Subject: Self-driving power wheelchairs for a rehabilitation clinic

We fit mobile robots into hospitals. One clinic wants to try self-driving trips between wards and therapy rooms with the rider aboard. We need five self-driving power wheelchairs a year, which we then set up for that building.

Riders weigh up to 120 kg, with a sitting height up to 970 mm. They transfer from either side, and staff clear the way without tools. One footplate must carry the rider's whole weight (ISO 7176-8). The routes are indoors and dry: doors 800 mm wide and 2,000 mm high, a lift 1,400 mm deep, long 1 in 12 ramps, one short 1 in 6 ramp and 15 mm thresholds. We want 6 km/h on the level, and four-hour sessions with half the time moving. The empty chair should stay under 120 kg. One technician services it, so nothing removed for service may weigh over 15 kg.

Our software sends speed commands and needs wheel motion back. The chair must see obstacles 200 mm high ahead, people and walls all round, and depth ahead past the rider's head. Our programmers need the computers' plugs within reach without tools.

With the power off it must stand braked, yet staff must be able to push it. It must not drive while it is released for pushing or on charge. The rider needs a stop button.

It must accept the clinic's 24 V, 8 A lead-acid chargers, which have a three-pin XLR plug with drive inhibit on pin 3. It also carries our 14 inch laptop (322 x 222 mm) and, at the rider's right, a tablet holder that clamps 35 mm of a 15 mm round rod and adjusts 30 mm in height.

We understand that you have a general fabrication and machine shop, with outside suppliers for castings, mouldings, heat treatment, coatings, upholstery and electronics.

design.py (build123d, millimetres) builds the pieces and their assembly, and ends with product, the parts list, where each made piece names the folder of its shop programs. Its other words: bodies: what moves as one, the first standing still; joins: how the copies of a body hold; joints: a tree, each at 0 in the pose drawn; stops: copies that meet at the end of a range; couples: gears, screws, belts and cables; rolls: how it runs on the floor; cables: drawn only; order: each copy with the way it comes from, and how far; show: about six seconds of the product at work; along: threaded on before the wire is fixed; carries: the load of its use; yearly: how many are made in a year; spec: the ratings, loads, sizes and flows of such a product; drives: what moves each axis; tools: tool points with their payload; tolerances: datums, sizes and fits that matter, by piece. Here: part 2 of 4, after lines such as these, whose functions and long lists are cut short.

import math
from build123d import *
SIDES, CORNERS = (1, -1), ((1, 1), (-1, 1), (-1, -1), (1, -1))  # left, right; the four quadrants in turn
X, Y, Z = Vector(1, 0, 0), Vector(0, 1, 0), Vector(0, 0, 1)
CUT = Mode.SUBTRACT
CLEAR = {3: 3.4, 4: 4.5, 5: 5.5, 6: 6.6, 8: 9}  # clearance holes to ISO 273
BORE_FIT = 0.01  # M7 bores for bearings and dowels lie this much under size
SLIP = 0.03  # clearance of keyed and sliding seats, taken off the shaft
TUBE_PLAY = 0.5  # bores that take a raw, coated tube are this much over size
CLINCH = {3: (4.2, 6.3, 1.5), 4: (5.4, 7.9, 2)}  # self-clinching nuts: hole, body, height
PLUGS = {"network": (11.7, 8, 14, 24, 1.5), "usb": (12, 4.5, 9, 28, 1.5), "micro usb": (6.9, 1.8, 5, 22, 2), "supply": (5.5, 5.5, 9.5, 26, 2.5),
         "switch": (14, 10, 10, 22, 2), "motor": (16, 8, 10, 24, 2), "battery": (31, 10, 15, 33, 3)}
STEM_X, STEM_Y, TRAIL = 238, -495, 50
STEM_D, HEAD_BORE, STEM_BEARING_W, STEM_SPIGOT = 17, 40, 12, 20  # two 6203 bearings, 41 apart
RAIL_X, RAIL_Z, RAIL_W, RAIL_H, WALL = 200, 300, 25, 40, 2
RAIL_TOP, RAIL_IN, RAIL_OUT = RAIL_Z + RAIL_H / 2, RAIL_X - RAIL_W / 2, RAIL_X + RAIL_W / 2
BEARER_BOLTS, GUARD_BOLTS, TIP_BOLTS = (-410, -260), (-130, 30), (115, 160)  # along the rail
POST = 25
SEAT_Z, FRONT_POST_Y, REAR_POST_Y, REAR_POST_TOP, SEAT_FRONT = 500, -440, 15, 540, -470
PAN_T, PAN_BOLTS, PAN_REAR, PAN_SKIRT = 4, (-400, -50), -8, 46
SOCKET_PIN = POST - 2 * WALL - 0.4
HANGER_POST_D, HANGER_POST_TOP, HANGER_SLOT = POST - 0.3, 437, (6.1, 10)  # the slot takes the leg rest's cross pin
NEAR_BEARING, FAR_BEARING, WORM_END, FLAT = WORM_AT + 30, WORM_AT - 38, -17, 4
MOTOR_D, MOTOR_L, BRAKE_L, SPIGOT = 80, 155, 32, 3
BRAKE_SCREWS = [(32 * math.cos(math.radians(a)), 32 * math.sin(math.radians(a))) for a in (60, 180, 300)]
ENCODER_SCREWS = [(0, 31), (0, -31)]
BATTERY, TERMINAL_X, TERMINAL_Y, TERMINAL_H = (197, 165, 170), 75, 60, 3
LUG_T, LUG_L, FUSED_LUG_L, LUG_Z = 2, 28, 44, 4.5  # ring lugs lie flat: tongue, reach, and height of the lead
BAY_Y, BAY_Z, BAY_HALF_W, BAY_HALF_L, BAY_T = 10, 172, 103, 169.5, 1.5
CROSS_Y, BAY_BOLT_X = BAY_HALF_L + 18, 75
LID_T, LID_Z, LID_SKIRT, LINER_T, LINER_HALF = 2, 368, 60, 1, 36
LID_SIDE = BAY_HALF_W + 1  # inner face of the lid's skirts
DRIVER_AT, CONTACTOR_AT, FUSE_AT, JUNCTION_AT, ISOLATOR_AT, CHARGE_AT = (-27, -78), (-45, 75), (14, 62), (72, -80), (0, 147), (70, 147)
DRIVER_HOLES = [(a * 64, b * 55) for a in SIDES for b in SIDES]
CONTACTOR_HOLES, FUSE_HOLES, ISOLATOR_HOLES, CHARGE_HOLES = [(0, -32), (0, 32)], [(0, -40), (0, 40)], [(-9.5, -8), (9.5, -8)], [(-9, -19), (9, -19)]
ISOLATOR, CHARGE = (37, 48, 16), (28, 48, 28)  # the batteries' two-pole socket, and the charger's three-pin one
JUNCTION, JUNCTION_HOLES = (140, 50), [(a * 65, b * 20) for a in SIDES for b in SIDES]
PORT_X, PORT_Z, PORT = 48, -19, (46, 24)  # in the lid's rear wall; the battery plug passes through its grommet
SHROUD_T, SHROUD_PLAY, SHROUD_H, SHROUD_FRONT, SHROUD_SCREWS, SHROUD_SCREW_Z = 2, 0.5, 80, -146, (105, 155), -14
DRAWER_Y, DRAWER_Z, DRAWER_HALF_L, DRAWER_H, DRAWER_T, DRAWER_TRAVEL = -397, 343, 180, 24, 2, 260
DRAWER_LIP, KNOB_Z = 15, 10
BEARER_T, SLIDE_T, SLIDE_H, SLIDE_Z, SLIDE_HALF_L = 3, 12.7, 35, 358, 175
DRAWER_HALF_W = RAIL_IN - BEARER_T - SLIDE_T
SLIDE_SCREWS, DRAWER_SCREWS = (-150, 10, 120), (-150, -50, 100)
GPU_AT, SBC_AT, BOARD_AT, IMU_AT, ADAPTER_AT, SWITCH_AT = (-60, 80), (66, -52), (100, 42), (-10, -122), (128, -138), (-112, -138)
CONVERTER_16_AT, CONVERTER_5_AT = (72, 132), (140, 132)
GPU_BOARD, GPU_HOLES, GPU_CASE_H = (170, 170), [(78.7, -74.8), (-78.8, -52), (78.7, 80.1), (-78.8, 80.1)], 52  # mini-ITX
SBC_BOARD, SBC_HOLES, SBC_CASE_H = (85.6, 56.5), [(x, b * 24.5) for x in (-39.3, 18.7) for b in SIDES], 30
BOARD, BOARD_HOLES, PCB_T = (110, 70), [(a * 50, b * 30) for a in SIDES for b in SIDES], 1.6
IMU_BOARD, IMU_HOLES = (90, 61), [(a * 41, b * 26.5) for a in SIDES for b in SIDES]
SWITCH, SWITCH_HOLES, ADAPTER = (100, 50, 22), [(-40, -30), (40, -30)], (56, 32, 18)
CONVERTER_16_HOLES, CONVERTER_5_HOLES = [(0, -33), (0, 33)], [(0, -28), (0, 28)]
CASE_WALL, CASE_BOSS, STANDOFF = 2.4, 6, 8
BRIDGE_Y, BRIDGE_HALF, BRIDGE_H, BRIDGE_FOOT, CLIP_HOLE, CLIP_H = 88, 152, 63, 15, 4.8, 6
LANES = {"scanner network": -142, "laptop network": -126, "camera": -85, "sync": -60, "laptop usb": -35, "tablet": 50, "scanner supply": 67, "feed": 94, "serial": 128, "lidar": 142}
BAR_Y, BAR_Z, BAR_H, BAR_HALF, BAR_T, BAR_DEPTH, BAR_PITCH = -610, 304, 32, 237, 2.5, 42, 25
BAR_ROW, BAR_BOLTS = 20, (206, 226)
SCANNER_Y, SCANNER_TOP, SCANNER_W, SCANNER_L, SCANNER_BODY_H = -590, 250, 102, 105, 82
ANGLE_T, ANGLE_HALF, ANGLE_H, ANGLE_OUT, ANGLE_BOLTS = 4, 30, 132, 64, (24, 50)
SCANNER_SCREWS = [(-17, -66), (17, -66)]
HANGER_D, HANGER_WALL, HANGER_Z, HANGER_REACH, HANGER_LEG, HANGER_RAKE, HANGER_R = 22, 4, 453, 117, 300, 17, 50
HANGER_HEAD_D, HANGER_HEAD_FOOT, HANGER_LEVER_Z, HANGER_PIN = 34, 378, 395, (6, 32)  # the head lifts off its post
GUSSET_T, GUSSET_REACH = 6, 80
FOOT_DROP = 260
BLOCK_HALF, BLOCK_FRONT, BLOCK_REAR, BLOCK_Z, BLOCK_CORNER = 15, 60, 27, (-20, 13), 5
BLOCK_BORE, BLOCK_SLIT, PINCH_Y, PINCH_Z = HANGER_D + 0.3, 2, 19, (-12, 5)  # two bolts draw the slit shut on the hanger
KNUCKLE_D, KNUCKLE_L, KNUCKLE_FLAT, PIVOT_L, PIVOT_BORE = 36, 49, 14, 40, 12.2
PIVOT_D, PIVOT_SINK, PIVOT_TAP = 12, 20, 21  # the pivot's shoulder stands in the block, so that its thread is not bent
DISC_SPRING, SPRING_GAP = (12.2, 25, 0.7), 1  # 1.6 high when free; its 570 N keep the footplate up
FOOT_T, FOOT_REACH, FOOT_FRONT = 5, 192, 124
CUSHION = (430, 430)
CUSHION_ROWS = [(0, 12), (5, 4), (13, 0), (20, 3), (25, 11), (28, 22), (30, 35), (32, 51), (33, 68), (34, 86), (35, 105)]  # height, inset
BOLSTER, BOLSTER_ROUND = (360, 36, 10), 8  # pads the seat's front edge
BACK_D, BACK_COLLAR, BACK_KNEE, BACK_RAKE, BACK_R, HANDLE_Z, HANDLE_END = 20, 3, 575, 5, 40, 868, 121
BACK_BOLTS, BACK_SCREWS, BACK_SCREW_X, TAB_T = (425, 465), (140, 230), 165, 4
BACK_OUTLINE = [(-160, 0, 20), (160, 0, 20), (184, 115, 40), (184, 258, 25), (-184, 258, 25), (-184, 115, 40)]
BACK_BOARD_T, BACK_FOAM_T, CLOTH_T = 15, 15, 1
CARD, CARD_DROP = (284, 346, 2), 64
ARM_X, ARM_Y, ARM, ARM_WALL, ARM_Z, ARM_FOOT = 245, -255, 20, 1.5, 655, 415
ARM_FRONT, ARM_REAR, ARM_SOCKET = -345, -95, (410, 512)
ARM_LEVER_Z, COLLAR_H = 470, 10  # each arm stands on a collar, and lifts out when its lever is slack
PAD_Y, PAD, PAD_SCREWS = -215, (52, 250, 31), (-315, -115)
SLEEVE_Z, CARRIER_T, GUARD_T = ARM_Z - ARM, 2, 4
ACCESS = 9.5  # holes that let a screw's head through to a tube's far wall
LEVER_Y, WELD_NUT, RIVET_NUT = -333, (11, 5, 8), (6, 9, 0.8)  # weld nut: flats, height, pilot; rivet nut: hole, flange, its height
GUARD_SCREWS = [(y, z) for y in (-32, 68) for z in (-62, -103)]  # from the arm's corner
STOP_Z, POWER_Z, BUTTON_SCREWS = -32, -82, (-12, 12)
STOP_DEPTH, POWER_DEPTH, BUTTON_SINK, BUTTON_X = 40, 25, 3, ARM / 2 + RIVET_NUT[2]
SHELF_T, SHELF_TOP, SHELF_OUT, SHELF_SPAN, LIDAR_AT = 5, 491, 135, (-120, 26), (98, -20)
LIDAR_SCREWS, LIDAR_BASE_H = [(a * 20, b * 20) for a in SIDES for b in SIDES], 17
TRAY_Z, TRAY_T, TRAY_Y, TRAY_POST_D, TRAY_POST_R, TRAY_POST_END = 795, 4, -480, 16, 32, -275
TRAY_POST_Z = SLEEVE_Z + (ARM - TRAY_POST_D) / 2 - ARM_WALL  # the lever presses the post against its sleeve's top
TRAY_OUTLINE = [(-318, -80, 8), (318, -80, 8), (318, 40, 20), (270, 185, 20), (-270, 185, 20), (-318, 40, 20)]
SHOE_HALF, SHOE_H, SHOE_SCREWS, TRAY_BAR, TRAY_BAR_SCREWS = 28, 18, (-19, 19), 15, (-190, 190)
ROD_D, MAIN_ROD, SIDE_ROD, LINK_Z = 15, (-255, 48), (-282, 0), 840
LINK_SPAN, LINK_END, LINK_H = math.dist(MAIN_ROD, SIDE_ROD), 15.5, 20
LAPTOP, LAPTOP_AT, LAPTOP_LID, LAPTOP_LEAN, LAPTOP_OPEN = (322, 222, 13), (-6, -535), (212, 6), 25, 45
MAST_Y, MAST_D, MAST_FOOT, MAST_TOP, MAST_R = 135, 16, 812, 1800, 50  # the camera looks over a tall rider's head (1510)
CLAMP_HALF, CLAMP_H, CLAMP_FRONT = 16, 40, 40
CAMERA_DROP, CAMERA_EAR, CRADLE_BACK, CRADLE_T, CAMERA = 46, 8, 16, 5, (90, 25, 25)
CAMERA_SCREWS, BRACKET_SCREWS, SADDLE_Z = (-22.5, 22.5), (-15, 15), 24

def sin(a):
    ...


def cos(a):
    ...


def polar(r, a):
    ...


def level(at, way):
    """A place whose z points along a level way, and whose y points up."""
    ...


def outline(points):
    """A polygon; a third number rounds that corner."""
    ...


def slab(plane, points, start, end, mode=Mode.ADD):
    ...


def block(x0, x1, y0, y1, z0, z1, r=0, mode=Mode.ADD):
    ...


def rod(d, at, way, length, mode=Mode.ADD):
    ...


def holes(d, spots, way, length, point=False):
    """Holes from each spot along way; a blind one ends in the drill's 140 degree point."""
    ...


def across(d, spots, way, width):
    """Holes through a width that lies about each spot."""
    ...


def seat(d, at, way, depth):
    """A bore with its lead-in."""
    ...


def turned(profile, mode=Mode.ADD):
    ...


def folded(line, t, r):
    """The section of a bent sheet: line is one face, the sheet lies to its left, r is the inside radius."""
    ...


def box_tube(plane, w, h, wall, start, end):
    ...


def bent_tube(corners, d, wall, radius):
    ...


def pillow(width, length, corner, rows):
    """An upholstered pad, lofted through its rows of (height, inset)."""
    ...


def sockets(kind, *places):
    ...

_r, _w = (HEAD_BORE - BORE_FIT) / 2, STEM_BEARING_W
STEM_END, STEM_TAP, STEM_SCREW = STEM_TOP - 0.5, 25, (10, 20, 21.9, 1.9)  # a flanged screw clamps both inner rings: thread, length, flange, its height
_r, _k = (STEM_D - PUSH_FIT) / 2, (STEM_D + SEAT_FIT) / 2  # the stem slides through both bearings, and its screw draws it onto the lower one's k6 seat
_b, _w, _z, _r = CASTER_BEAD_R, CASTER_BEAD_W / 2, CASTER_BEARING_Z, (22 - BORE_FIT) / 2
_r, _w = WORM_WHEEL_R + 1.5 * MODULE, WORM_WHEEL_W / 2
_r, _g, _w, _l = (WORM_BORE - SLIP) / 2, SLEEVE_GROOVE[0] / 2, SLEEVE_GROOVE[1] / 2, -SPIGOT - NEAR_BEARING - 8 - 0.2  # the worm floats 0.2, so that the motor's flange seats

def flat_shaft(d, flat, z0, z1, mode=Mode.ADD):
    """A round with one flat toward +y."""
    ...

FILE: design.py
def make_coupling():
    with BuildPart() as part:
        turned([(0, 0), (11, 0, 1), (11, 24, 1), (0, 24)])
        flat_shaft(10, FLAT + 0.02, 0, 24, CUT)
    return part.part


def make_brake_body():
    with BuildPart() as part:
        turned([(7, 0), (38, 0), (38, BRAKE_L, 1.5), (7, BRAKE_L), (7, 12.3), (27, 12.3), (27, 3.7), (7, 3.7)])
        block(36, 62, -6, 6, 15, 19, 3)  # hand release, for pushing the chair
        rod(14, (58, 0, 13), Z, 8)
        holes(CLEAR[4], [(*p, 0) for p in BRAKE_SCREWS], Z, BRAKE_L)
        holes(3, [(*p, BRAKE_L) for p in ENCODER_SCREWS], -Z, 8)
    return part.part


def make_brake_disc():
    with BuildPart() as part:
        turned([(0, 1), (6.7, 1), (6.7, 4), (26, 4), (26, 12), (6.7, 12), (6.7, 16), (0, 16)])
        flat_shaft(8, 3.32, 0, 16, CUT)
    return part.part


def make_encoder_body():
    with BuildPart() as part:
        block(-6, 6, -36, 36, 0, 1, 3)  # spring tether
        turned([(0, 1), (25, 1, 1), (25, 33, 2), (0, 33)])
        rod(9, (-20, 0, 24), -X, 12)
        turned([(0, 0), (7.2, 0), (7.2, 17.8), (20.5, 17.8), (20.5, 20.2), (7.2, 20.2), (7.2, 27), (0, 27)], CUT)
        holes(CLEAR[3], [(*p, 0) for p in ENCODER_SCREWS], Z, 1)
    return part.part


def make_encoder_hub():
    with BuildPart() as part:
        rod(14, (0, 0, 1), Z, 25.8)
        rod(40, (0, 0, 18), Z, 2)  # code disc
        flat_shaft(8, 3.32, 0, 25, CUT)
    return part.part


# ---------------------------------------------------------------- Battery box and power parts

def lid_spots(at, spots, z=0):
    return [(at[0] + x, at[1] + y, z) for x, y in spots]


POWER_SPOTS = lid_spots(DRIVER_AT, DRIVER_HOLES) + lid_spots(CONTACTOR_AT, CONTACTOR_HOLES) + lid_spots(FUSE_AT, FUSE_HOLES)
ISOLATOR_SPOTS, CHARGE_SPOTS = lid_spots(ISOLATOR_AT, ISOLATOR_HOLES), lid_spots(CHARGE_AT, CHARGE_HOLES)
JUNCTION_SPOTS = lid_spots(JUNCTION_AT, [(-y, x) for x, y in JUNCTION_HOLES])
LID_PORT = level((PORT_X, BAY_HALF_L, PORT_Z), Y)


def port_outline(grow):
    w, h = PORT[0] / 2 + grow, PORT[1] / 2 + grow
    return [(a * w, b * h, 5 + grow) for a, b in CORNERS]


def make_battery_box():
    with BuildPart() as part:
        w, l, t, h, lip = BAY_HALF_W, BAY_HALF_L, BAY_T, RAIL_TOP - BAY_Z, CROSS_Y + 12.5
        slab(Plane.YZ, folded([(-lip, h), (-l, h), (-l, 0), (l, 0), (l, h), (lip, h)], t, t), -w + 5, w - 5)
        side = LID_Z - LID_SKIRT + 10 - BAY_Z  # reaches into the lid, which shuts the terminals in
        slab(Plane.XZ, folded([(-w, side), (-w, 0), (w, 0), (w, side)], t, t), -l + 5, l - 5)
        holes(CLEAR[6], [(a * BAY_BOLT_X, b * CROSS_Y, h) for a in SIDES for b in SIDES], Z, t)
        holes(10, [(0, s * BAY_HALF_L / 2, 0) for s in SIDES], Z, t)  # drains
    return part.part


def make_box_corner():
    """Ties a side wall to an end wall; its origin is on the box's outer edge."""
    with BuildPart() as part:
        slab(Plane.XY, folded([(-25, 0), (0, 0), (0, -25)], BAY_T, BAY_T), -55, 55)
    return part.part


def make_battery_lid():
    """z = 0 is the underside of its deck."""
    with BuildPart() as part:
        w, l, t, drop, lip = BAY_HALF_W, BAY_HALF_L, LID_T, RAIL_TOP + BAY_T - LID_Z, CROSS_Y + 12.5
        slab(Plane.YZ, folded([(-lip, drop), (-l, drop), (-l, 0), (l, 0), (l, drop), (lip, drop)], t, t), -w + 4, w - 4)
        slab(Plane.XZ, folded([(-LID_SIDE, -LID_SKIRT), (-LID_SIDE, 0), (LID_SIDE, 0), (LID_SIDE, -LID_SKIRT)], t, t), -l + 5, l - 5)
        holes(CLEAR[6], [(a * BAY_BOLT_X, b * CROSS_Y, drop) for a in SIDES for b in SIDES], Z, t)
        holes(CLINCH[4][0], POWER_SPOTS, Z, t)
        holes(CLINCH[3][0], ISOLATOR_SPOTS + CHARGE_SPOTS + JUNCTION_SPOTS, Z, t)
        across(CLINCH[4][0], [(0, y, t + SHROUD_SCREW_Z) for y in SHROUD_SCREWS], X, 2 * (LID_SIDE + t))
        slab(Plane(LID_PORT), port_outline(0), 0, t, CUT)
    return part.part


def make_lid_liner():
    """Keeps the lid off the terminals."""
    with BuildPart() as part:
        block(-BATTERY[0] / 2, BATTERY[0] / 2, -LINER_HALF, LINER_HALF, -LINER_T, 0, 5)
        holes(9, [p for p in POWER_SPOTS if abs(p[1]) < LINER_HALF], -Z, LINER_T)
    return part.part


BATTERY_PAD_T, BATTERY_PADS = 35, (54, 120)  # one on each side of a battery's strap; the lid squeezes them by 30%


def make_battery_pad():
    with BuildPart() as part:
        block(-30, 30, -12, 12, -BATTERY_PAD_T, 0, 5)
    return part.part


BUFFER_T, BUFFER_Z = 1, BAY_Z + 100  # smooth guides, two at each battery's sides and one at its end, with 2 of play, as a battery's case may be 2 over its size


def make_battery_buffer():
    with BuildPart() as part:
        block(-60, 60, -15, 15, 0, BUFFER_T, 3)
    return part.part


def make_battery():
    with BuildPart() as part:
        w, l, h = BATTERY
        block(-w / 2, w / 2, -l / 2, l / 2, 0, h, 5)
        fillet(part.edges().group_by(Axis.Z)[0], 3)
        slab(Plane.XZ, folded([(-54, h - 2), (-44, h + 20), (44, h + 20), (54, h - 2)], 2, 6), -10, 10)  # carrying strap
        for s in SIDES:
            rod(16, (s * TERMINAL_X, TERMINAL_Y, h), Z, TERMINAL_H)
            holes(6, [(s * TERMINAL_X, TERMINAL_Y, h + TERMINAL_H)], -Z, 13)
    return part.part


def make_lug(length, fused=False):
    """Its origin is on the terminal; the lead leaves toward +y."""
    with BuildPart() as part:
        block(-6.5, 6.5, -6.5, 16, 0, LUG_T, 6)
        rod(8, (0, 12, LUG_Z), Y, length - 12)
        if fused:
            block(-8, 8, 10, length - 10, 0, 11, 2)
        holes(6.4, [(0, 0, 0)], Z, LUG_T)
    return part.part


def make_grommet():
    with BuildPart() as part:
        slab(Plane.XY, port_outline(2), -2, LID_T + 2)
        slab(Plane.XY, port_outline(3), 0, LID_T, CUT)
        slab(Plane.XY, port_outline(0), 0, LID_T)
        slab(Plane.XY, port_outline(-3), -2, LID_T + 2, CUT)
    return part.part


def make_shroud():
    """Covers the power parts; x points to the rear, and z = 0 is the lid's deck. Leads and cooling air pass its front, deep under the seat, and it slides off to the rear."""
    with BuildPart() as part:
        t, side, rear, foot = SHROUD_T, LID_SIDE + LID_T, BAY_HALF_L + LID_T + SHROUD_PLAY, SHROUD_SCREW_Z - 8
        w = side + SHROUD_PLAY
        block(SHROUD_FRONT, rear + t, -w - t, w + t, foot, SHROUD_H + t)
        chamfer(part.edges().group_by(Axis.Z)[-1].sort_by(Axis.X)[1:], 1.5)
        block(SHROUD_FRONT, rear, -w, w, foot, SHROUD_H, mode=CUT)
        block(rear, rear + t, -w, w, foot, -LID_T, mode=CUT)
        for s in SIDES:
            for x in (SHROUD_FRONT + 4, -50, 50, rear - 30):  # ribs that stand on the deck
                block(x, x + t, s * (w - 8), s * w, 0, SHROUD_H)
            for x in SHROUD_SCREWS:
                rod(12, (x, s * side, SHROUD_SCREW_Z), Y * s, SHROUD_PLAY)
        for (across_lid, _), (width, _, height) in ((ISOLATOR_AT, ISOLATOR), (CHARGE_AT, CHARGE)):
            block(rear, rear + t, -across_lid - width / 2 - 1, -across_lid + width / 2 + 1, foot, height + 1, mode=CUT)
        across(CLEAR[4], [(x, 0, SHROUD_SCREW_Z) for x in SHROUD_SCREWS], Y, 2 * (w + t))
    return part.part


def make_junction_board():
    with BuildPart() as part:
        bare_board(JUNCTION, JUNCTION_HOLES)
    return part.part


def make_motor_driver():
    with BuildPart() as part:
        block(-70, 70, -70, 70, 0, 3, 4)
        block(-57, 57, -70, 52, 3, 25, 3)
        block(-45, 45, 52, 68, 3, 16)  # power terminals
        block(-20, 20, -75, -70, 8, 18)  # 15-pin plug: encoders, RS232, stop input, brake outputs
        holes(CLEAR[4], [(*p, 0) for p in DRIVER_HOLES], Z, 3)
    return part.part


def make_contactor():
    with BuildPart() as part:
        block(-14, 14, -39, 39, 0, 3, 5)
        rod(48, (0, 0, 3), Z, 52)
        for s in SIDES:
            rod(8, (s * 12, 0, 55), Z, 10)
        holes(CLEAR[4], [(*p, 0) for p in CONTACTOR_HOLES], Z, 3)
    return part.part


ISOLATOR_PORT = level((0, ISOLATOR[1] / 2, ISOLATOR[2] / 2), Y)


def make_battery_socket():
    """Its mouth looks to the rear; pulling its plug makes the whole chair dead."""
    with BuildPart() as part:
        w, l, h = ISOLATOR[0] / 2, ISOLATOR[1] / 2, ISOLATOR[2]
        block(-w, w, -l, l, 0, h, 2)
        sockets("battery", ISOLATOR_PORT)
        holes(CLEAR[3], [(*p, 0) for p in ISOLATOR_HOLES], Z, h)
    return part.part


def make_charge_socket():
    """Three-pin XLR, IEC 61076-2-103: plus, minus and drive inhibit. Its mouth looks to the rear."""
    with BuildPart() as part:
        w, l, h = CHARGE[0] / 2, CHARGE[1] / 2, CHARGE[2]
        block(-w, w, -l, l, 0, 3, 2)
        block(-w, w, 10 - l, l, 3, h, 2)
        holes(19.2, [(0, l, h / 2)], -Y, 14)
        rod(15.6, (0, l - 14, h / 2), Y, 13)
        holes(2.4, [(x, l, h / 2 + z) for x, z in ((-4, 0), (4, 0), (0, -3.8))], -Y, 12)
        holes(CLEAR[3], [(*p, 0) for p in CHARGE_HOLES], Z, 3)
    return part.part


def make_main_fuse():
    with BuildPart() as part:
        block(-14, 14, -47, 47, 0, 3, 5)
        block(-14, 14, -32, 32, 3, 30, 4)
        holes(CLEAR[4], [(*p, 0) for p in FUSE_HOLES], Z, 3)
    return part.part


# ---------------------------------------------------------------- Drawer

def bearer(hand):
    """Carries a slide and the crossbar. x = 0 is the rail's inner face, z = 0 the rail's middle."""
    with BuildPart() as part:
        t, nose, top = BEARER_T, BAR_Y + BAR_T, SLIDE_Z + SLIDE_H / 2 - RAIL_Z
        low, high, clear = BAR_Z + 7 - RAIL_Z, BAR_Z + BAR_H - RAIL_Z, RAIL_H / 2 + 6
        front, rear = DRAWER_Y - SLIDE_HALF_L - 3, DRAWER_Y + SLIDE_HALF_L - 4
        slab(Plane.YZ, [(nose + 12, low), (STEM_Y - 45, low, 5), (STEM_Y - 24, clear, 5), (STEM_Y + 26, clear, 5), (STEM_Y + 60, -12, 5), (rear, -12, 5), (rear, top, 5), (front, top, 5), (front, high, 3), (nose + 12, high)], -t, 0)
        slab(Plane.XY, folded([(-t, nose + 20), (-t, nose), (BAR_HALF - RAIL_IN, nose)], t, t), low, high)
        holes(CLEAR[6], [(0, y, 0) for y in BEARER_BOLTS], -X, t)
        holes(CLEAR[4], [(0, DRAWER_Y + y, SLIDE_Z - RAIL_Z) for y in SLIDE_SCREWS], -X, t)
        holes(CLEAR[5], [(x - RAIL_IN, nose, BAR_Z + BAR_ROW - RAIL_Z) for x in BAR_BOLTS], Y, t)
        if hand < 0:
            mirror(about=Plane.YZ, mode=Mode.REPLACE)
    return part.part


def make_left_bearer():
    return bearer(1)


def make_right_bearer():
    return bearer(-1)


def make_slide_channel():
    """x = 0 is the face on the bearer."""
    with BuildPart() as part:
        l, h = SLIDE_HALF_L, SLIDE_H / 2
        block(-11, 0, -l, l, -h, h)
        block(-11, -4.8, -l, l, -12.2, 12.2, mode=CUT)
        block(-8.7, -4.8, -l, l, -14.7, 14.7, mode=CUT)
        block(-4.8, -2, l - 15 - DRAWER_TRAVEL, l - 5, 5, 10, mode=CUT)  # way of the stop
        holes(4, [(0, y, 0) for y in SLIDE_SCREWS], -X, 4.8)
    return part.part


def make_slide_runner():
    with BuildPart() as part:
        l = SLIDE_HALF_L
        block(-SLIDE_T, -5.2, -l, l, -12, 12)
        block(-8.5, -5.2, -l, l, -14.5, 14.5)
        block(-5.2, -2.5, l - 15, l - 5, 5.5, 9.5)  # stop
        holes(4, [(-SLIDE_T, y, 0) for y in DRAWER_SCREWS], X, SLIDE_T - 5.2)
    return part.part


STANDOFF_SPOTS = lid_spots(BOARD_AT, BOARD_HOLES) + lid_spots(IMU_AT, IMU_HOLES)
COMPUTER_SPOTS = lid_spots(GPU_AT, GPU_HOLES) + lid_spots(SBC_AT, SBC_HOLES)
CONVERTER_SPOTS = lid_spots(CONVERTER_16_AT, CONVERTER_16_HOLES) + lid_spots(CONVERTER_5_AT, CONVERTER_5_HOLES)
BRIDGE_SPOTS = [(s * (BRIDGE_HALF + 9), BRIDGE_Y, 0) for s in SIDES]
SWITCH_SPOTS = lid_spots(SWITCH_AT, SWITCH_HOLES)
DRAWER_NUTS = COMPUTER_SPOTS + CONVERTER_SPOTS + BRIDGE_SPOTS + SWITCH_SPOTS
GPU_PORTS = {kind: level((x, -GPU_BOARD[1] / 2, z), -Y) for kind, x, z in (("network", -50, 8.5), ("usb", -25, 6), ("micro usb", 25, 4), ("supply", 50, 8))}
SBC_NETWORK, SBC_SUPPLY = level((SBC_BOARD[0] / 2, -18, 8.5), X), level((-22, -SBC_BOARD[1] / 2, 7), -Y)
SBC_USB = [level((SBC_BOARD[0] / 2, y, z), X) for y in (0.75, 18.75) for z in (5.5, 14)]
SWITCH_PORTS, SWITCH_SUPPLY = [level((16 * k - 40, SWITCH[1] / 2, 11), Y) for k in range(5)], level((41, SWITCH[1] / 2, 11), Y)


def make_drawer():
    with BuildPart() as part:
        w, l, t, h = DRAWER_HALF_W, DRAWER_HALF_L, DRAWER_T, DRAWER_H
        slab(Plane.XZ, folded([(-w, h), (-w, 0), (w, 0), (w, h)], t, t), -l + 6, l - 6)
        slab(Plane.YZ, folded([(-l, DRAWER_LIP), (-l, 0), (l, 0), (l, DRAWER_LIP)], t, t), -w + 6, w - 6)
        holes(CLEAR[3], [(0, -l, KNOB_Z)], Y, t)
        across(CLEAR[4], [(0, y, SLIDE_Z - DRAWER_Z) for y in DRAWER_SCREWS], X, 2 * w)
        holes(CLINCH[3][0], STANDOFF_SPOTS + DRAWER_NUTS, Z, t)
    return part.part


def make_drawer_knob():
    with BuildPart() as part:
        turned([(1.5, 0), (3.5, 0), (3.5, 6), (5, 6, 0.5), (5, 10, 1), (0, 10), (0, 6), (1.5, 6)])
    return part.part


def make_cable_bridge():
    """Takes the pull of the cables that follow the drawer out."""
    with BuildPart() as part:
        w, t, h, foot = BRIDGE_HALF, DRAWER_T, BRIDGE_H - DRAWER_T, BRIDGE_HALF + BRIDGE_FOOT
        slab(Plane.XZ, folded([(-foot, 0), (-w, 0), (-w, h), (w, h), (w, 0), (foot, 0)], t, t), -10, 10)
        holes(CLEAR[3], [(p[0], 0, 0) for p in BRIDGE_SPOTS], Z, t)
        holes(CLIP_HOLE, [(x, 0, h) for x in LANES.values()], Z, t)
    return part.part


def make_cable_clip():
    """A cable tie on a barbed foot; z = 0 is the sheet's face."""
    with BuildPart() as part:
        r = CLIP_HOLE / 2
        turned([(0, 2), (5, 2), (5, 0), (r, 0), (r, -DRAWER_T), (r + 0.4, -DRAWER_T), (1.5, -DRAWER_T - 3), (0, -DRAWER_T - 3)])
        rod(9, (0, -2, CLIP_H), Y, 4)
        across(6, [(0, 0, CLIP_H)], Y, 4)
    return part.part


def case_corners(board):
    return [(a * (board[0] / 2 + 4), b * (board[1] / 2 + 4)) for a in SIDES for b in SIDES]


def case_plate(board, height):
    w, l = board[0] / 2 + 1.5 + CASE_WALL, board[1] / 2 + 1.5 + CASE_WALL
    block(-w, w, -l, l, 0, height)
    for p in case_corners(board):
        rod(8, (*p, 0), Z, height)


def case(board, spots, height, front, side=0):
    """A printed tray for a computer. front: the ends of the window in its front wall; side: half the window in its +x wall."""
    with BuildPart() as part:
        w, l = board[0] / 2 + 1.5, board[1] / 2 + 1.5
        case_plate(board, height)
        block(-w, w, -l, l, CASE_WALL, height, 3, CUT)
        for p in spots:
            rod(8, (*p, 1), Z, CASE_BOSS - 1)
        block(*front, -l - 5, -l, CASE_BOSS, height, mode=CUT)
        if side:
            block(w - 1, w + 5, -side, side, CASE_BOSS, height, mode=CUT)
        holes(CLEAR[3], [(*p, 0) for p in spots], Z, CASE_BOSS)
        holes(2.3, [(*p, height) for p in case_corners(board)], -Z, 10)
    return part.part


def case_lid(board, vents):
    with BuildPart() as part:
        case_plate(board, CASE_WALL)
        with BuildSketch():
            with GridLocations(8, 0, vents, 1):
                SlotOverall(board[1] / 2, 4, rotation=90)
        extrude(amount=CASE_WALL, mode=CUT)
        holes(3.2, [(*p, 0) for p in case_corners(board)], Z, CASE_WALL)
    return part.part


def make_gpu_case():
    return case(GPU_BOARD, GPU_HOLES, GPU_CASE_H, (-62, 62))


def make_gpu_lid():
    return case_lid(GPU_BOARD, 13)


def make_sbc_case():
    return case(SBC_BOARD, SBC_HOLES, SBC_CASE_H, (-29, -15), 27)


def make_sbc_lid():
    return case_lid(SBC_BOARD, 7)


def bare_board(size, spots):
    block(-size[0] / 2, size[0] / 2, -size[1] / 2, size[1] / 2, 0, PCB_T, 3)
    holes(3.2, [(*p, 0) for p in spots], Z, PCB_T)


def make_fuse_board():
    with BuildPart() as part:
        bare_board(BOARD, BOARD_HOLES)
    return part.part


def make_gpu_computer():
    with BuildPart() as part:
        bare_board(GPU_BOARD, GPU_HOLES)
        block(-44, 44, -5, 45, PCB_T, 34)  # module under its heat sink
        rod(44, (0, 20, 34), Z, 8)  # fan
        front = -GPU_BOARD[1] / 2
        block(-7.5, 7.5, front, front + 11, PCB_T, 8)  # HDMI, unused
        for kind, port in GPU_PORTS.items():
            (x, _, z), (w, h, depth) = port.position, PLUGS[kind][:3]
            block(x - w / 2 - 2, x + w / 2 + 2, front, front + depth + 4, PCB_T, z + h / 2 + 2)
            sockets(kind, port)
    return part.part


def make_small_computer():
    with BuildPart() as part:
        bare_board(SBC_BOARD, SBC_HOLES)
        block(-30, 12, -8, 20, PCB_T, 16)
        for x, y, _ in (port.position for port in (SBC_NETWORK, *SBC_USB[::2])):
            block(x - 20, x, y - 7.5, y + 7.5, PCB_T, 17.5)
        x, y, _ = SBC_SUPPLY.position
        block(x - 4.5, x + 4.5, y, y + 14, PCB_T, 12)
        sockets("network", SBC_NETWORK)
        sockets("usb", *SBC_USB)
        sockets("supply", SBC_SUPPLY)
    return part.part


def make_imu_board():
    with BuildPart() as part:
        bare_board(IMU_BOARD, IMU_HOLES)
        block(-8, 8, -8, 8, PCB_T, 3.2)
        for s in SIDES:
            block(-25, 25, s * 24 - 1.3, s * 24 + 1.3, PCB_T, 10)
        block(38, 45, -4, 4, PCB_T, 5)
    return part.part


def converter(half_w, height, spots):
    with BuildPart() as part:
        l = spots[1][1]
        block(-8, 8, -l - 4, l + 4, 0, 2, 3)
        block(-half_w, half_w, -l + 5, l - 5, 0, height, 2)
        for x in range(-half_w + 6, half_w - 4, 6):
            block(x - 1.5, x + 1.5, -l, l, height - 5, height, mode=CUT)
        holes(CLEAR[3], [(*p, 0) for p in spots], Z, 2)
    return part.part


def make_converter_16():
    return converter(36, 32, CONVERTER_16_HOLES)


def make_converter_5():
    return converter(21, 22, CONVERTER_5_HOLES)


def make_network_switch():
    with BuildPart() as part:
        w, l, h = SWITCH[0] / 2, SWITCH[1] / 2, SWITCH[2]
        block(-w, w, -l - 10, l, 0, 2, 2)
        block(-w, w, -l, l, 2, h, 2)
        sockets("network", *SWITCH_PORTS)
        sockets("supply", SWITCH_SUPPLY)
        holes(CLEAR[3], [(*p, 0) for p in SWITCH_HOLES], Z, 2)
    return part.part


def make_serial_adapter():
    with BuildPart() as part:
        w, l, h = ADAPTER
        block(-w / 2, w / 2, -l / 2, l / 2, 0, h, 6)
        fillet(part.edges().group_by(Axis.Z)[-1], 3)
    return part.part


# ---------------------------------------------------------------- Crossbar and front scanner

def make_crossbar():
    """Its origin is the lower front edge."""
    with BuildPart() as part:
        slab(Plane.YZ, folded([(0, BAR_H), (0, 0), (BAR_DEPTH, 0)], BAR_T, 4), -BAR_HALF, BAR_HALF)
        fillet(part.edges().filter_by(Axis.Y).group_by(Axis.Z)[-1] + part.edges().filter_by(Axis.Z).group_by(Axis.Y)[-1], 4)
        with BuildSketch(Plane.XZ):
            with Locations((0, BAR_ROW + 1)):
                with GridLocations(BAR_PITCH, 0, 16, 1):
                    RectangleRounded(9.5, 9.5, 0.5)  # for cage nuts, IEC 60297
                with GridLocations(BAR_PITCH, 0, 15, 1):
                    Circle(2)
            with Locations((0, 13.5)):
                with GridLocations(2 * BAR_PITCH, 0, 7, 1):
                    SlotOverall(8, 3.5)
        extrude(amount=-BAR_T, mode=CUT)
        holes(CLEAR[5], [(s * x, 0, BAR_ROW) for s in SIDES for x in BAR_BOLTS], Y, BAR_T)
        holes(CLEAR[5], [(s * (SCANNER_W / 2 + x), SCANNER_Y - BAR_Y, 0) for s in SIDES for x in ANGLE_BOLTS], Z, BAR_T)
    return part.part


def make_scanner_angle():
    with BuildPart() as part:
        slab(Plane.XZ, folded([(ANGLE_OUT, 0), (0, 0), (0, -ANGLE_H)], ANGLE_T, ANGLE_T), -ANGLE_HALF, ANGLE_HALF)
        fillet(part.edges().filter_by(Axis.X).group_by(Axis.Z)[0], 6)
        holes(CLEAR[5], [(x, 0, 0) for x in ANGLE_BOLTS], -Z, ANGLE_T)
        holes(CLEAR[5], [(0, y, SCANNER_TOP + z - BAR_Z) for y, z in SCANNER_SCREWS], X, ANGLE_T)
    return part.part


def make_scanner_body():
    """Hangs upside down; z = 0 is its foot."""
    with BuildPart() as part:
        w, l, h = SCANNER_W / 2, SCANNER_L / 2, SCANNER_BODY_H
        block(-w, w, -l, l, -h, 0, 9)
        block(-30, 30, l - 14, l, -h - 60, -h, 4)  # spine behind the hood
        slab(Plane.XZ, [(-31, -63, 2), (1, -63, 2), (1, -28, 12), (-31, -28, 12)], l - 0.4, l, CUT)  # display panel
        holes(4, [(x, -l, z) for x in (-26, -4) for z in (-44, -57)], Y, 1)  # status lamps
        block(-19, -11, -l, -l + 1, -47, -36, mode=CUT)  # display
        block(-20, -10, -l, -l + 3, -78, -66, mode=CUT)  # service socket
        for s in SIDES:
            holes(5, [(s * w, y, z) for y, z in SCANNER_SCREWS], X * -s, 10)
    return part.part


def make_scanner_hood():
    with BuildPart() as part:
        turned([(0, 0), (36, 0), (36, -8), (38, -8), (46, -58), (46, -61), (49, -64), (49, -70, 2), (0, -70)])
        block(-30, 30, SCANNER_L / 2 - 14, SCANNER_L / 2, -60, 0, mode=CUT)
    return part.part


def make_scanner_plug_cover():
    with BuildPart() as part:
        block(-49, 49, -48, 50, 0, 10, 8)
        for x in (-18, 6, 28):  # M12 sockets: Ethernet, supply, signals
            rod(15, (x, 34, 10), Z, 14)
    return part.part


# ---------------------------------------------------------------- Leg rests

HANGER = [(0, -4, 0), (0, -HANGER_REACH, 0), (0, -HANGER_REACH - HANGER_LEG * sin(HANGER_RAKE), -HANGER_LEG * cos(HANGER_RAKE))]
FOOT_FRAME = Pos(0, -HANGER_REACH, 0) * Rot(-HANGER_RAKE, 0, 0) * Pos(0, 0, -FOOT_DROP)
FOOT_Y = Vector(0, cos(HANGER_RAKE), -sin(HANGER_RAKE))
HEAD_FOOT, HEAD_ROOF = HANGER_HEAD_FOOT - HANGER_Z, HANGER_POST_TOP - HANGER_Z
HANGER_PIN_Z, _r = HEAD_ROOF - HANGER_SLOT[1] + 4, HANGER_HEAD_D / 2
HANGER_HEAD = [(0, HEAD_ROOF), (POST / 2, HEAD_ROOF), (POST / 2, HEAD_FOOT, 1), (_r, HEAD_FOOT, 0.5), (_r, 15, 1), (9, 15), (9, 21, 1), (0, 21)]
KNUCKLE = [(PIVOT_BORE / 2, 0, 0.5), (KNUCKLE_D / 2, 0, 1), (KNUCKLE_D / 2, KNUCKLE_L, 3), (9.5, KNUCKLE_L, 0.5), (9.5, PIVOT_L - SPRING_GAP), (PIVOT_BORE / 2, PIVOT_L - SPRING_GAP)]
BLOCK_OUTLINE = [(-BLOCK_HALF, -BLOCK_FRONT, BLOCK_CORNER), (BLOCK_HALF, -BLOCK_FRONT, BLOCK_CORNER), (BLOCK_HALF, BLOCK_REAR, 2), (-BLOCK_HALF, BLOCK_REAR, 2)]


def make_hanger():
    with BuildPart() as part:
        bent_tube(HANGER, HANGER_D, HANGER_WALL, HANGER_R)
    return part.part


def make_hanger_head():
    with BuildPart() as part:
        r = HANGER_HEAD_D / 2
        turned(HANGER_HEAD)
        holes(HANGER_D + 0.2, [HANGER[0]], -Y, r)
        across(HANGER_PIN[0] - BORE_FIT, [(0, 0, HANGER_PIN_Z)], X, 2 * r)
        across(6, [(0, 0, HANGER_LEVER_Z - HANGER_Z)], X, 2 * r)  # tapped right through, to serve either side
    return part.part


def make_hanger_gusset():
    with BuildPart() as part:
        rear, top, foot = -HANGER_HEAD_D / 2, -HANGER_D / 2, HEAD_FOOT + 12
        slab(Plane.YZ, [(rear, top - 5), (rear - 5, top), (-GUSSET_REACH, top), (-GUSSET_REACH, top - 3), (rear - 30, top - 17, 60), (rear - 4, foot), (rear, foot)], -GUSSET_T / 2, GUSSET_T / 2)
    return part.part

def make_foot_block():
    """Its origin is where the footplate's axis crosses the hanger's."""
    with BuildPart() as part:
        low, high = BLOCK_Z
        slab(Plane.XY, BLOCK_OUTLINE, low, high)
        holes(BLOCK_BORE, [(0, 0, low)], Z, high - low)
        block(-BLOCK_SLIT / 2, BLOCK_SLIT / 2, 0, BLOCK_REAR, low, high, mode=CUT)
        across(CLEAR[6], [(0, PINCH_Y, z) for z in PINCH_Z], X, 2 * BLOCK_HALF)
        holes(PIVOT_D, [(0, -BLOCK_FRONT, 0)], Y, PIVOT_SINK)
        holes(10, [(0, PIVOT_SINK - BLOCK_FRONT, 0)], Y, PIVOT_TAP, True)
    return part.part


def make_knuckle():
    with BuildPart() as part:
        turned(KNUCKLE)
        block(-KNUCKLE_D, KNUCKLE_D, -KNUCKLE_D, -KNUCKLE_FLAT, 0, KNUCKLE_L, mode=CUT)
    return part.part


def footplate(hand):
    """Its outer edge bears on the block, which holds it level."""
    with BuildPart() as part:
        top, t, edge, notch = -KNUCKLE_FLAT, FOOT_T, -BLOCK_HALF, -BLOCK_FRONT - SPRING_GAP
        slab(Plane.YZ, folded([(10, top), (-FOOT_FRONT, top), (-FOOT_FRONT, top - 24)], t, 2 * t), -FOOT_REACH, 16)
        slab(Plane.XY, [(16, -FOOT_FRONT - 1), (16, notch, 2), (edge, notch, BLOCK_CORNER + SPRING_GAP), (edge, 10, 2), (-FOOT_REACH, 10, 30), (-FOOT_REACH, -FOOT_FRONT - 1)], top - 25, 0, Mode.INTERSECT)
        fillet(part.edges().filter_by(Axis.Y).group_by(Axis.Z)[0], 5)
        with BuildSketch(Plane.XY.offset(top)):
            with Locations((-105, -50)):
                with GridLocations(24, 0, 6, 1):
                    SlotOverall(70, 9, rotation=90)  # grip slots
        extrude(amount=-t, mode=CUT)
        if hand < 0:
            mirror(about=Plane.YZ, mode=Mode.REPLACE)
    return part.part


def make_left_footplate():
    return footplate(1)


def make_right_footplate():
    return footplate(-1)


# ---------------------------------------------------------------- Seat, back and arms

def make_seat_pan():
    with BuildPart() as part:
        t, front = PAN_T, SEAT_FRONT + PAN_T
        slab(Plane.YZ, folded([(front, t - PAN_SKIRT), (front, 0), (PAN_REAR, 0), (PAN_REAR, -28)], t, t), -RAIL_IN + 3, RAIL_IN - 3)
        fillet(part.edges().filter_by(Axis.Y).group_by(Axis.Z)[0], 8)
        block(-RAIL_OUT, RAIL_OUT, front + 2 * t, PAN_REAR - 2 * t, 0, t, 5)
        holes(CLEAR[6], [(s * RAIL_X, y, 0) for s in SIDES for y in PAN_BOLTS], Z, t)
    return part.part


def make_cushion():
    with BuildPart() as part:
        pillow(*CUSHION, 45, CUSHION_ROWS)
    return part.part


def make_seat_bolster():
    with BuildPart() as part:
        w, h, t = BOLSTER
        block(-w / 2, w / 2, -h / 2, h / 2, 0, t, BOLSTER_ROUND + 2)
        fillet(part.edges().group_by(Axis.Z)[-1], BOLSTER_ROUND)
    return part.part


BACK_POST = [(0, 0, REAR_POST_TOP + BACK_COLLAR - BACK_KNEE), (0, 0, 0), (0, (HANDLE_Z - BACK_KNEE) * math.tan(math.radians(BACK_RAKE)), HANDLE_Z - BACK_KNEE), (0, HANDLE_END - REAR_POST_Y, HANDLE_Z - BACK_KNEE)]
BACK_UP, BACK_OUT = Vector(0, sin(BACK_RAKE), cos(BACK_RAKE)), Vector(0, -cos(BACK_RAKE), sin(BACK_RAKE))


_z, _r = BACK_BOLTS[0] - 15 - REAR_POST_TOP, BACK_D / 2 - WALL - 0.2
BACK_FOOT = [(0, _z), (SOCKET_PIN / 2, _z, 1), (SOCKET_PIN / 2, 0), (15, 0, 0.5), (15, BACK_COLLAR, 0.5), (_r, BACK_COLLAR), (_r, BACK_COLLAR + 25, 1), (0, BACK_COLLAR + 25)]


def make_back_foot():
    # Solid, so that the bolts clamp the rear post on it
    with BuildPart() as part:
        turned(BACK_FOOT)
        across(CLEAR[6], [(0, 0, z - REAR_POST_TOP) for z in BACK_BOLTS], X, SOCKET_PIN + 1)
    return part.part


def make_back_post():
    with BuildPart() as part:
        bent_tube(BACK_POST, BACK_D, WALL, BACK_R)
    return part.part


def make_back_tab():
    """Carries the back board between the posts; its origin is on its screw."""
    with BuildPart() as part:
        post = RAIL_X - BACK_D / 2 - BACK_SCREW_X
        slab(Plane.XY, [(-12, -15, 6), (post, -15), (post, 15), (-12, 15, 6)], -TAB_T / 2, TAB_T / 2)
        across(CLEAR[4], [(0, 0, 0)], Z, TAB_T)
    return part.part


def make_back_board():
    with BuildPart() as part:
        slab(Plane.XY, BACK_OUTLINE, 0, BACK_BOARD_T)
        holes(3, [(s * BACK_SCREW_X, h, 0) for s in SIDES for h in BACK_SCREWS], Z, BACK_BOARD_T)
    return part.part


BACK_ROUND = 8


def back_pad(grow, start):
    with BuildPart() as part:
        with BuildSketch(Plane.XY.offset(start)):
            add(outline(BACK_OUTLINE))
            if grow:
                offset(amount=grow)
        extrude(amount=BACK_FOAM_T + grow - start)
        fillet(part.edges().group_by(Axis.Z)[-1], BACK_ROUND + grow)
    return part.part


def make_back_foam():
    return back_pad(0, 0)


def make_back_cover():
    with BuildPart() as part:
        add(back_pad(CLOTH_T, -BACK_BOARD_T))
        add(back_pad(0, -BACK_BOARD_T), mode=CUT)
    return part.part


def make_back_card():
    with BuildPart() as part:
        block(-CARD[0] / 2, CARD[0] / 2, 0, CARD[1], 0, CARD[2], 2)
    return part.part


BUTTON_SPOTS = [(0, z + k) for z in (STOP_Z, POWER_Z) for k in BUTTON_SCREWS]


def make_arm_upright():
    """The arm's pieces share the corner where the upright's axis meets the arm tube's."""
    with BuildPart() as part:
        box_tube(Plane.XY, ARM, ARM, ARM_WALL, ARM_FOOT - ARM_Z, -ARM / 2)
        holes(RIVET_NUT[0], [(-ARM / 2, *p) for p in BUTTON_SPOTS], X, ARM_WALL)  # used on the right arm
    return part.part


def make_arm_collar():
    with BuildPart() as part:
        box_tube(Plane.XY, POST, POST, WALL, 0, COLLAR_H)
    return part.part


def make_arm_tube():
    with BuildPart() as part:
        box_tube(Plane.XZ, ARM, ARM, ARM_WALL, ARM_Y - ARM_REAR, ARM_Y - ARM_FRONT)
        holes(CLEAR[5], [(0, y - ARM_Y, ARM / 2) for y in PAD_SCREWS], -Z, ARM_WALL)
        holes(ACCESS, [(0, y - ARM_Y, -ARM / 2) for y in PAD_SCREWS], Z, ARM_WALL)
    return part.part


def make_tray_sleeve():
    with BuildPart() as part:
        box_tube(Plane.XZ, ARM, ARM, ARM_WALL, ARM / 2, ARM_Y - ARM_FRONT)
        across(ACCESS, [(0, PAD_SCREWS[0] - ARM_Y, 0)], Z, ARM)
        holes(WELD_NUT[2], [(0, LEVER_Y - ARM_Y, -ARM / 2)], Z, ARM_WALL)
    return part.part


def make_guard_carrier():
    with BuildPart() as part:
        slab(Plane.YZ, [(-48, -120, 5), (208, -120, 8), (208, 4, 8), (-20, 4, 5), (-48, -48, 5)], -CARRIER_T / 2, CARRIER_T / 2)
        across(CLINCH[4][0], [(0, *p) for p in GUARD_SCREWS], X, CARRIER_T)
    return part.part


def make_side_guard():
    with BuildPart() as part:
        slab(Plane.YZ, [(-118, -128, 8), (95, -128, 8), (150, 9, 10), (-38, 9, 14)], -GUARD_T / 2, GUARD_T / 2)
        across(CLEAR[4], [(0, *p) for p in GUARD_SCREWS], X, GUARD_T)
    return part.part


def make_arm_pad():
    with BuildPart() as part:
        h = PAD[2]
        pillow(PAD[0], PAD[1], 20, [(0, 4), (5, 1), (h / 2 - 3, 0), (h - 10, 2), (h - 3, 7), (h, 14)])
        holes(5, [(0, y - PAD_Y, 0) for y in PAD_SCREWS], Z, 14)
    return part.part


def button_box(depth, half, front):
    """x = 0 is the face toward the upright."""
    slab(Plane.YZ, [(-front, -half, 4), (half, -half, 4), (half, half, 4), (-front, half, 4)], -depth, 0)
    holes(CLEAR[4], [(0, 0, z) for z in BUTTON_SCREWS], -X, depth)
    holes(8, [(-depth, 0, z) for z in BUTTON_SCREWS], X, BUTTON_SINK)


def make_stop_box():
    with BuildPart() as part:
        button_box(STOP_DEPTH, 21, 45)
    return part.part


def make_stop_button():
    """30 mm mushroom head; it looks to the rear, where the rider's hand rests."""
    with BuildPart() as part:
        turned([(0, 0), (14, 0), (14, 6), (11, 6), (11, 13), (15, 13), (15, 22, 4), (0, 22)])
    return part.part


POWER_PORT = Location(Plane((-POWER_DEPTH / 2, -27, -18), x_dir=Y, z_dir=-Z))


def make_power_switch():
    with BuildPart() as part:
        button_box(POWER_DEPTH, 18, 40)
        rod(16, (-POWER_DEPTH / 2, 18, 0), Y, 6)
        sockets("switch", POWER_PORT)
    return part.part


def make_reflector():
    with BuildPart() as part:
        slab(Plane.YZ, [(-45, -18, 4), (45, -18, 4), (45, 18, 4), (-45, 18, 4)], -3.5, 3.5)
    return part.part


def make_scanner_shelf():
    """Its origin is the outer edge of its bend, on the rear post's outer face."""
    with BuildPart() as part:
        slab(Plane.XZ, folded([(SHELF_OUT, 0), (0, 0), (0, BACK_BOLTS[0] - 15 - SHELF_TOP)], SHELF_T, SHELF_T + 1.5), -SHELF_SPAN[1], -SHELF_SPAN[0])
        fillet(part.edges().filter_by(Axis.Z).group_by(Axis.X)[-1], 10)
        holes(CLEAR[6], [(0, 0, z - SHELF_TOP) for z in BACK_BOLTS], X, SHELF_T)
        holes(CLEAR[3], lid_spots(LIDAR_AT, LIDAR_SCREWS), -Z, SHELF_T)
    return part.part


def make_lidar_base():
    with BuildPart() as part:
        turned([(0, 0), (38, 0, 1), (37.5, LIDAR_BASE_H), (8, LIDAR_BASE_H), (8, LIDAR_BASE_H + 10), (0, LIDAR_BASE_H + 10)])
        holes(3, [(*p, 0) for p in LIDAR_SCREWS], Z, 5)  # the RPLIDAR A2 takes 4 mm of screw at most
    return part.part


def make_lidar_head():
    with BuildPart() as part:
        turned([(8.2, 0.4), (37.3, 0.4), (36, 24), (0, 24), (0, 10.2), (8.2, 10.2)])
        fillet(part.edges().group_by(Axis.Z)[-1], 5)
        holes(9, [(s * 12, -40, 11) for s in SIDES], Y, 9)  # emitter and lens
    return part.part


# ---------------------------------------------------------------- Tray

TRAY_POST = [(0, TRAY_POST_END - TRAY_Y, 0), (0, 0, 0), (0, 0, TRAY_Z - TRAY_POST_Z)]
SHOE_SPOTS = [(s * ARM_X + x, 0) for s in SIDES for x in SHOE_SCREWS]
MAIN_ROD_SHAPE = [(3, 0), (ROD_D / 2 - SLIP, 0, 0.5), (ROD_D / 2 - SLIP, 118, 1), (0, 118), (0, 18.1), (3, 17)]
SIDE_ROD_SHAPE = [(0, -58), (3, -58, 0.6), (3, 0), (ROD_D / 2 - SLIP, 0, 0.5), (ROD_D / 2 - SLIP, 102, 1), (0, 102)]


def make_tray_post():
    with BuildPart() as part:
        bent_tube(TRAY_POST, TRAY_POST_D, WALL, TRAY_POST_R)
    return part.part


def make_tray():
    with BuildPart() as part:
        slab(Plane.XY, TRAY_OUTLINE, 0, TRAY_T)
        with Locations(*[(*p, TRAY_T) for p in SHOE_SPOTS + [(x, 0) for x in TRAY_BAR_SCREWS]]):
            CounterSinkHole(CLEAR[4] / 2, 4.6, TRAY_T, 90)  # ISO 10642 M4
        holes(CLEAR[6], [(*MAIN_ROD, 0), (*SIDE_ROD, 0)], Z, TRAY_T)
    return part.part


def tray_shoe(wing):
    """Drops over its post; a lever behind it clamps it."""
    with BuildPart() as part:
        block(-SHOE_HALF - wing, SHOE_HALF, -16, 16, -SHOE_H, 0, 4)
        seat(TRAY_POST_D + TUBE_PLAY, (0, 0, -SHOE_H), Z, SHOE_H)
        holes(4, [(x, 0, 0) for x in SHOE_SCREWS], -Z, 13, True)
        holes(6, [(0, 16, -SHOE_H / 2)], -Y, 16)
        if wing:
            holes(6.1, [(SIDE_ROD[0] + ARM_X, 0, 0)], -Z, SHOE_H)
    return part.part


def make_left_tray_shoe():
    return tray_shoe(0)


def make_right_tray_shoe():
    return tray_shoe(24)


def make_tray_bar():
    with BuildPart() as part:
        half = ARM_X - SHOE_HALF - 1
        Box(2 * half, TRAY_BAR, TRAY_BAR)
        across(4, [(x, 0, 0) for x in TRAY_BAR_SCREWS], Z, TRAY_BAR)
    return part.part


def make_main_rod():
    with BuildPart() as part:
        turned(MAIN_ROD_SHAPE)
    return part.part


def make_side_rod():
    with BuildPart() as part:
        turned(SIDE_ROD_SHAPE)
    return part.part


def make_holder_link():
    """Joins the two rods of the tablet holder."""
    with BuildPart() as part:
        block(-LINK_END, LINK_SPAN + LINK_END, -12, 12, 0, LINK_H, 6)
        holes(ROD_D, [(0, 0, 0), (LINK_SPAN, 0, 0)], Z, LINK_H)
        holes(6, [(-LINK_END, 0, LINK_H / 2)], X, LINK_END)
        holes(6, [(LINK_SPAN + LINK_END, 0, LINK_H / 2)], -X, LINK_END)
    return part.part


def make_clamp_lever():
    """Its origin is the tip of its M6 stud."""
    with BuildPart() as part:
        turned([(0, 0), (3, 0, 0.6), (3, 12), (6.5, 12), (6.5, 32, 2), (0, 32)])
        rod(6, (0, 0, 26), Vector(0, 1, -0.1), 26)
        rod(10, (0, 22, 23.8), Vector(0, 1, -0.1), 16)
    return part.part


_z = -(LAPTOP_LID[1] + LAPTOP[2]) / 2
LAPTOP_PORTS = {"network": level((-LAPTOP[0] / 2, 18, _z), -X), "usb": level((-LAPTOP[0] / 2, 110, _z), -X)}


def make_laptop_base():
    """Its origin is on the hinge."""
    with BuildPart() as part:
        w, l, h = LAPTOP[0] / 2, LAPTOP[1], LAPTOP[2]
        r = LAPTOP_LID[1] / 2
        block(-w, w, -7, l - 7, -r - h, -r, 8)
        block(-w + 18, w - 18, 25, 128, -r - 1, -r, 3, CUT)  # keyboard
        block(-52, 52, 140, 205, -r - 0.5, -r, 3, CUT)  # touch pad
        for kind, port in LAPTOP_PORTS.items():
            sockets(kind, port)
        back = lambda k: (-r * cos(LAPTOP_OPEN) - k * sin(LAPTOP_OPEN), -r * sin(LAPTOP_OPEN) + k * cos(LAPTOP_OPEN))
        for s in SIDES:  # hinge covers, which end the lid's travel
            slab(Plane.YZ, [(-7, -r - 1), (back(0)[0], -r - 1), back(0), back(6), (-7, back(6)[1])], s * 100 - 24, s * 100 + 24)
    return part.part


def make_laptop_lid():
    with BuildPart() as part:
        w, (h, t) = LAPTOP[0] / 2, LAPTOP_LID
        slab(Plane.XZ, [(-w, 0), (w, 0), (w, h, 8), (-w, h, 8)], -t / 2, t / 2)
        rod(t - 0.2, (-w + 8, 0, 0), X, 2 * w - 16)
        block(-w + 7, w - 7, t / 2 - 0.5, t / 2, 22, h - 10, mode=CUT)  # screen
    return part.part


# ---------------------------------------------------------------- Roll bar and camera

ROLL_BAR = [(-RAIL_X, 0, MAST_FOOT - MAST_TOP), (-RAIL_X, 0, 0), (RAIL_X, 0, 0), (RAIL_X, 0, MAST_FOOT - MAST_TOP)]
CLAMP_SCREW_Y = -27


def make_roll_bar():
    with BuildPart() as part:
        bent_tube(ROLL_BAR, MAST_D, WALL, MAST_R)
        across(CLEAR[4], [(x, 0, 0) for x in BRACKET_SCREWS], Z, MAST_D + 1)
    return part.part


def make_mast_clamp():
    """Its origin is where the handle's axis crosses the mast's."""
    with BuildPart() as part:
        block(-CLAMP_HALF, CLAMP_HALF, -CLAMP_FRONT, CLAMP_HALF, -CLAMP_H / 2, CLAMP_H / 2, 4)
        across(MAST_D + TUBE_PLAY, [(0, 0, 0)], Z, CLAMP_H)
        holes(BACK_D + TUBE_PLAY, [(0, -CLAMP_FRONT, 0)], Y, CLAMP_FRONT + HANDLE_END - MAST_Y)
        holes(6, [(0, CLAMP_SCREW_Y, CLAMP_H / 2)], -Z, CLAMP_H / 2)
        holes(6, [(0, CLAMP_HALF, s * 10) for s in SIDES], -Y, CLAMP_HALF)
    return part.part


def make_camera_bracket():
    """Its origin is on the pitch axis."""
    with BuildPart() as part:
        e, top = CAMERA_EAR, CAMERA_DROP - 3
        block(-24, 24, -e, 12, SADDLE_Z, top)
        slab(Plane.YZ, [(-e, SADDLE_Z), (-e, -24, 3), (e, -24, 3), (e, SADDLE_Z)], -e / 2, e / 2)
        across(MAST_D, [(0, 0, CAMERA_DROP)], X, 48)
        holes(CLEAR[4], [(x, 0, top) for x in BRACKET_SCREWS], -Z, top - SADDLE_Z)
        across(5.2, [(0, 0, 0)], X, e)
    return part.part


def make_camera_cradle():
    with BuildPart() as part:
        e, h = CAMERA_EAR, CAMERA[2] / 2
        block(-32, 32, -CRADLE_BACK - CRADLE_T, -CRADLE_BACK, -h, h)
        slab(Plane.YZ, [(-CRADLE_BACK, -10), (10, -10, 9), (10, 10, 9), (-CRADLE_BACK, 10)], e / 2, 1.5 * e)
        across(5.2, [(e, 0, 0)], X, e)
        holes(CLEAR[3], [(x, -CRADLE_BACK, 0) for x in CAMERA_SCREWS], -Y, CRADLE_T)
    return part.part


def make_camera():
    """Its back is at y = 0, with two M3 holes 45 apart."""
    with BuildPart() as part:
        with BuildSketch(Plane.XZ):
            SlotOverall(CAMERA[0], CAMERA[2])
        extrude(amount=CAMERA[1])
        holes(9, [(x, -CAMERA[1], 0) for x in (-32, -17, 4, 33)], Y, 1)
        holes(3, [(x, 0, 0) for x in CAMERA_SCREWS], -Y, 5)
    return part.part


# ---------------------------------------------------------------- Standard parts

SOCKET_HEAD = {3: (5.5, 2.5), 4: (7, 3), 5: (8.5, 4), 6: (10, 5), 8: (13, 6)}  # head, key
BUTTON_HEAD = {3: (5.7, 1.65, 2), 4: (7.6, 2.2, 2.5), 5: (9.5, 2.75, 3), 6: (10.5, 3.3, 4), 8: (14, 4.4, 5), 10: (17.5, 5.5, 6)}  # head, height, key
NUT = {4: (7, 3.2, 5), 5: (8, 4.7, 6.2), 6: (10, 5.2, 7), 8: (13, 6.8, 9.2), 12: (18, 10.8, 14.4)}  # flats, hexagon, height
WASHER, WHEEL_WASHER = {4: (4.3, 9, 0.8), 5: (5.3, 10, 1), 6: (6.4, 12, 1.6), 8: (8.4, 16, 1.6)}, (13, 30, 6)
BEARING = {608: (8, 22, 7), 6001: (12, 28, 8), 6003: (17, 35, 10), 6005: (25, 47, 12), 6203: (STEM_D, HEAD_BORE, STEM_BEARING_W)}


def hexagon(flats, z0, z1, mode=Mode.ADD):
    slab(Plane.XY, [polar(flats / 2 / cos(30), 60 * k) for k in range(6)], z0, z1, mode)


def shank(d, length):
    return [(d / 2, 0), (d / 2, -length, min(0.12 * d, 0.6)), (0, -length)]


def make_cap_screw(d, length):
    with BuildPart() as part:
        head, key = SOCKET_HEAD[d]
        turned([(0, d), (head / 2, d, 0.08 * d), (head / 2, 0), *shank(d, length)])
        hexagon(key, 0.45 * d, d, CUT)
    return part.part


def make_button_screw(d, length):
    with BuildPart() as part:
        head, h, key = BUTTON_HEAD[d]
        turned([(0, h), (0.25 * head, h), (0.45 * head, 0.4 * h), (head / 2, 0.15 * h), (head / 2, 0), *shank(d, length)])
        hexagon(key, 0.4 * h, h, CUT)
    return part.part


def make_flange_screw():
    """ISO 7380-2."""
    d, length, flange, rim = STEM_SCREW
    with BuildPart() as part:
        head, h, key = BUTTON_HEAD[d]
        turned([(0, h), (0.25 * head, h), (0.42 * head, 0.7 * h), (head / 2, rim), (flange / 2, rim, 0.6), (flange / 2, 0), *shank(d, length)])
        hexagon(key, 0.4 * h, h, CUT)
    return part.part


def make_sunk_screw(d, length):
    with BuildPart() as part:
        turned([(0, 0), (1.12 * d, 0), (d / 2, -0.62 * d), *shank(d, length)[1:]])
        hexagon(0.62 * d, -0.44 * d, 0, CUT)
    return part.part


def make_set_screw(d, length):
    with BuildPart() as part:
        turned([(0, 0), *shank(d, length)])
        hexagon(d / 2, -0.39 * length, 0, CUT)
    return part.part


def make_tapping_screw(d, length):
    with BuildPart() as part:
        turned([(0, 0.83 * d), (0.62 * d, 0.83 * d), (0.95 * d, 0.48 * d), (0.95 * d, 0), (d / 2, 0), (d / 2, 0.8 * d - length), (0.3, -length), (0, -length)])
        for w, l in ((0.1 * d, 0.45 * d), (0.45 * d, 0.1 * d)):
            block(-w, w, -l, l, 0.4 * d, d, mode=CUT)
    return part.part


def make_shoulder_screw():
    """ISO 7379, 12 with an M10 thread; z = 0 is the shoulder's end."""
    with BuildPart() as part:
        shoulder, r = PIVOT_L + PIVOT_SINK, PIVOT_D / 2 - 0.02
        top = shoulder + 9
        turned([(0, top), (9, top, 0.6), (9, shoulder), (r, shoulder), (r, 0), *shank(10, 16)])
        hexagon(6, top - 4, top, CUT)
    return part.part


def make_disc_spring():
    """As fitted."""
    with BuildPart() as part:
        bore, d, t = DISC_SPRING
        turned([(bore / 2, 0), (d / 2, SPRING_GAP - t), (d / 2, SPRING_GAP), (bore / 2, t)])
    return part.part
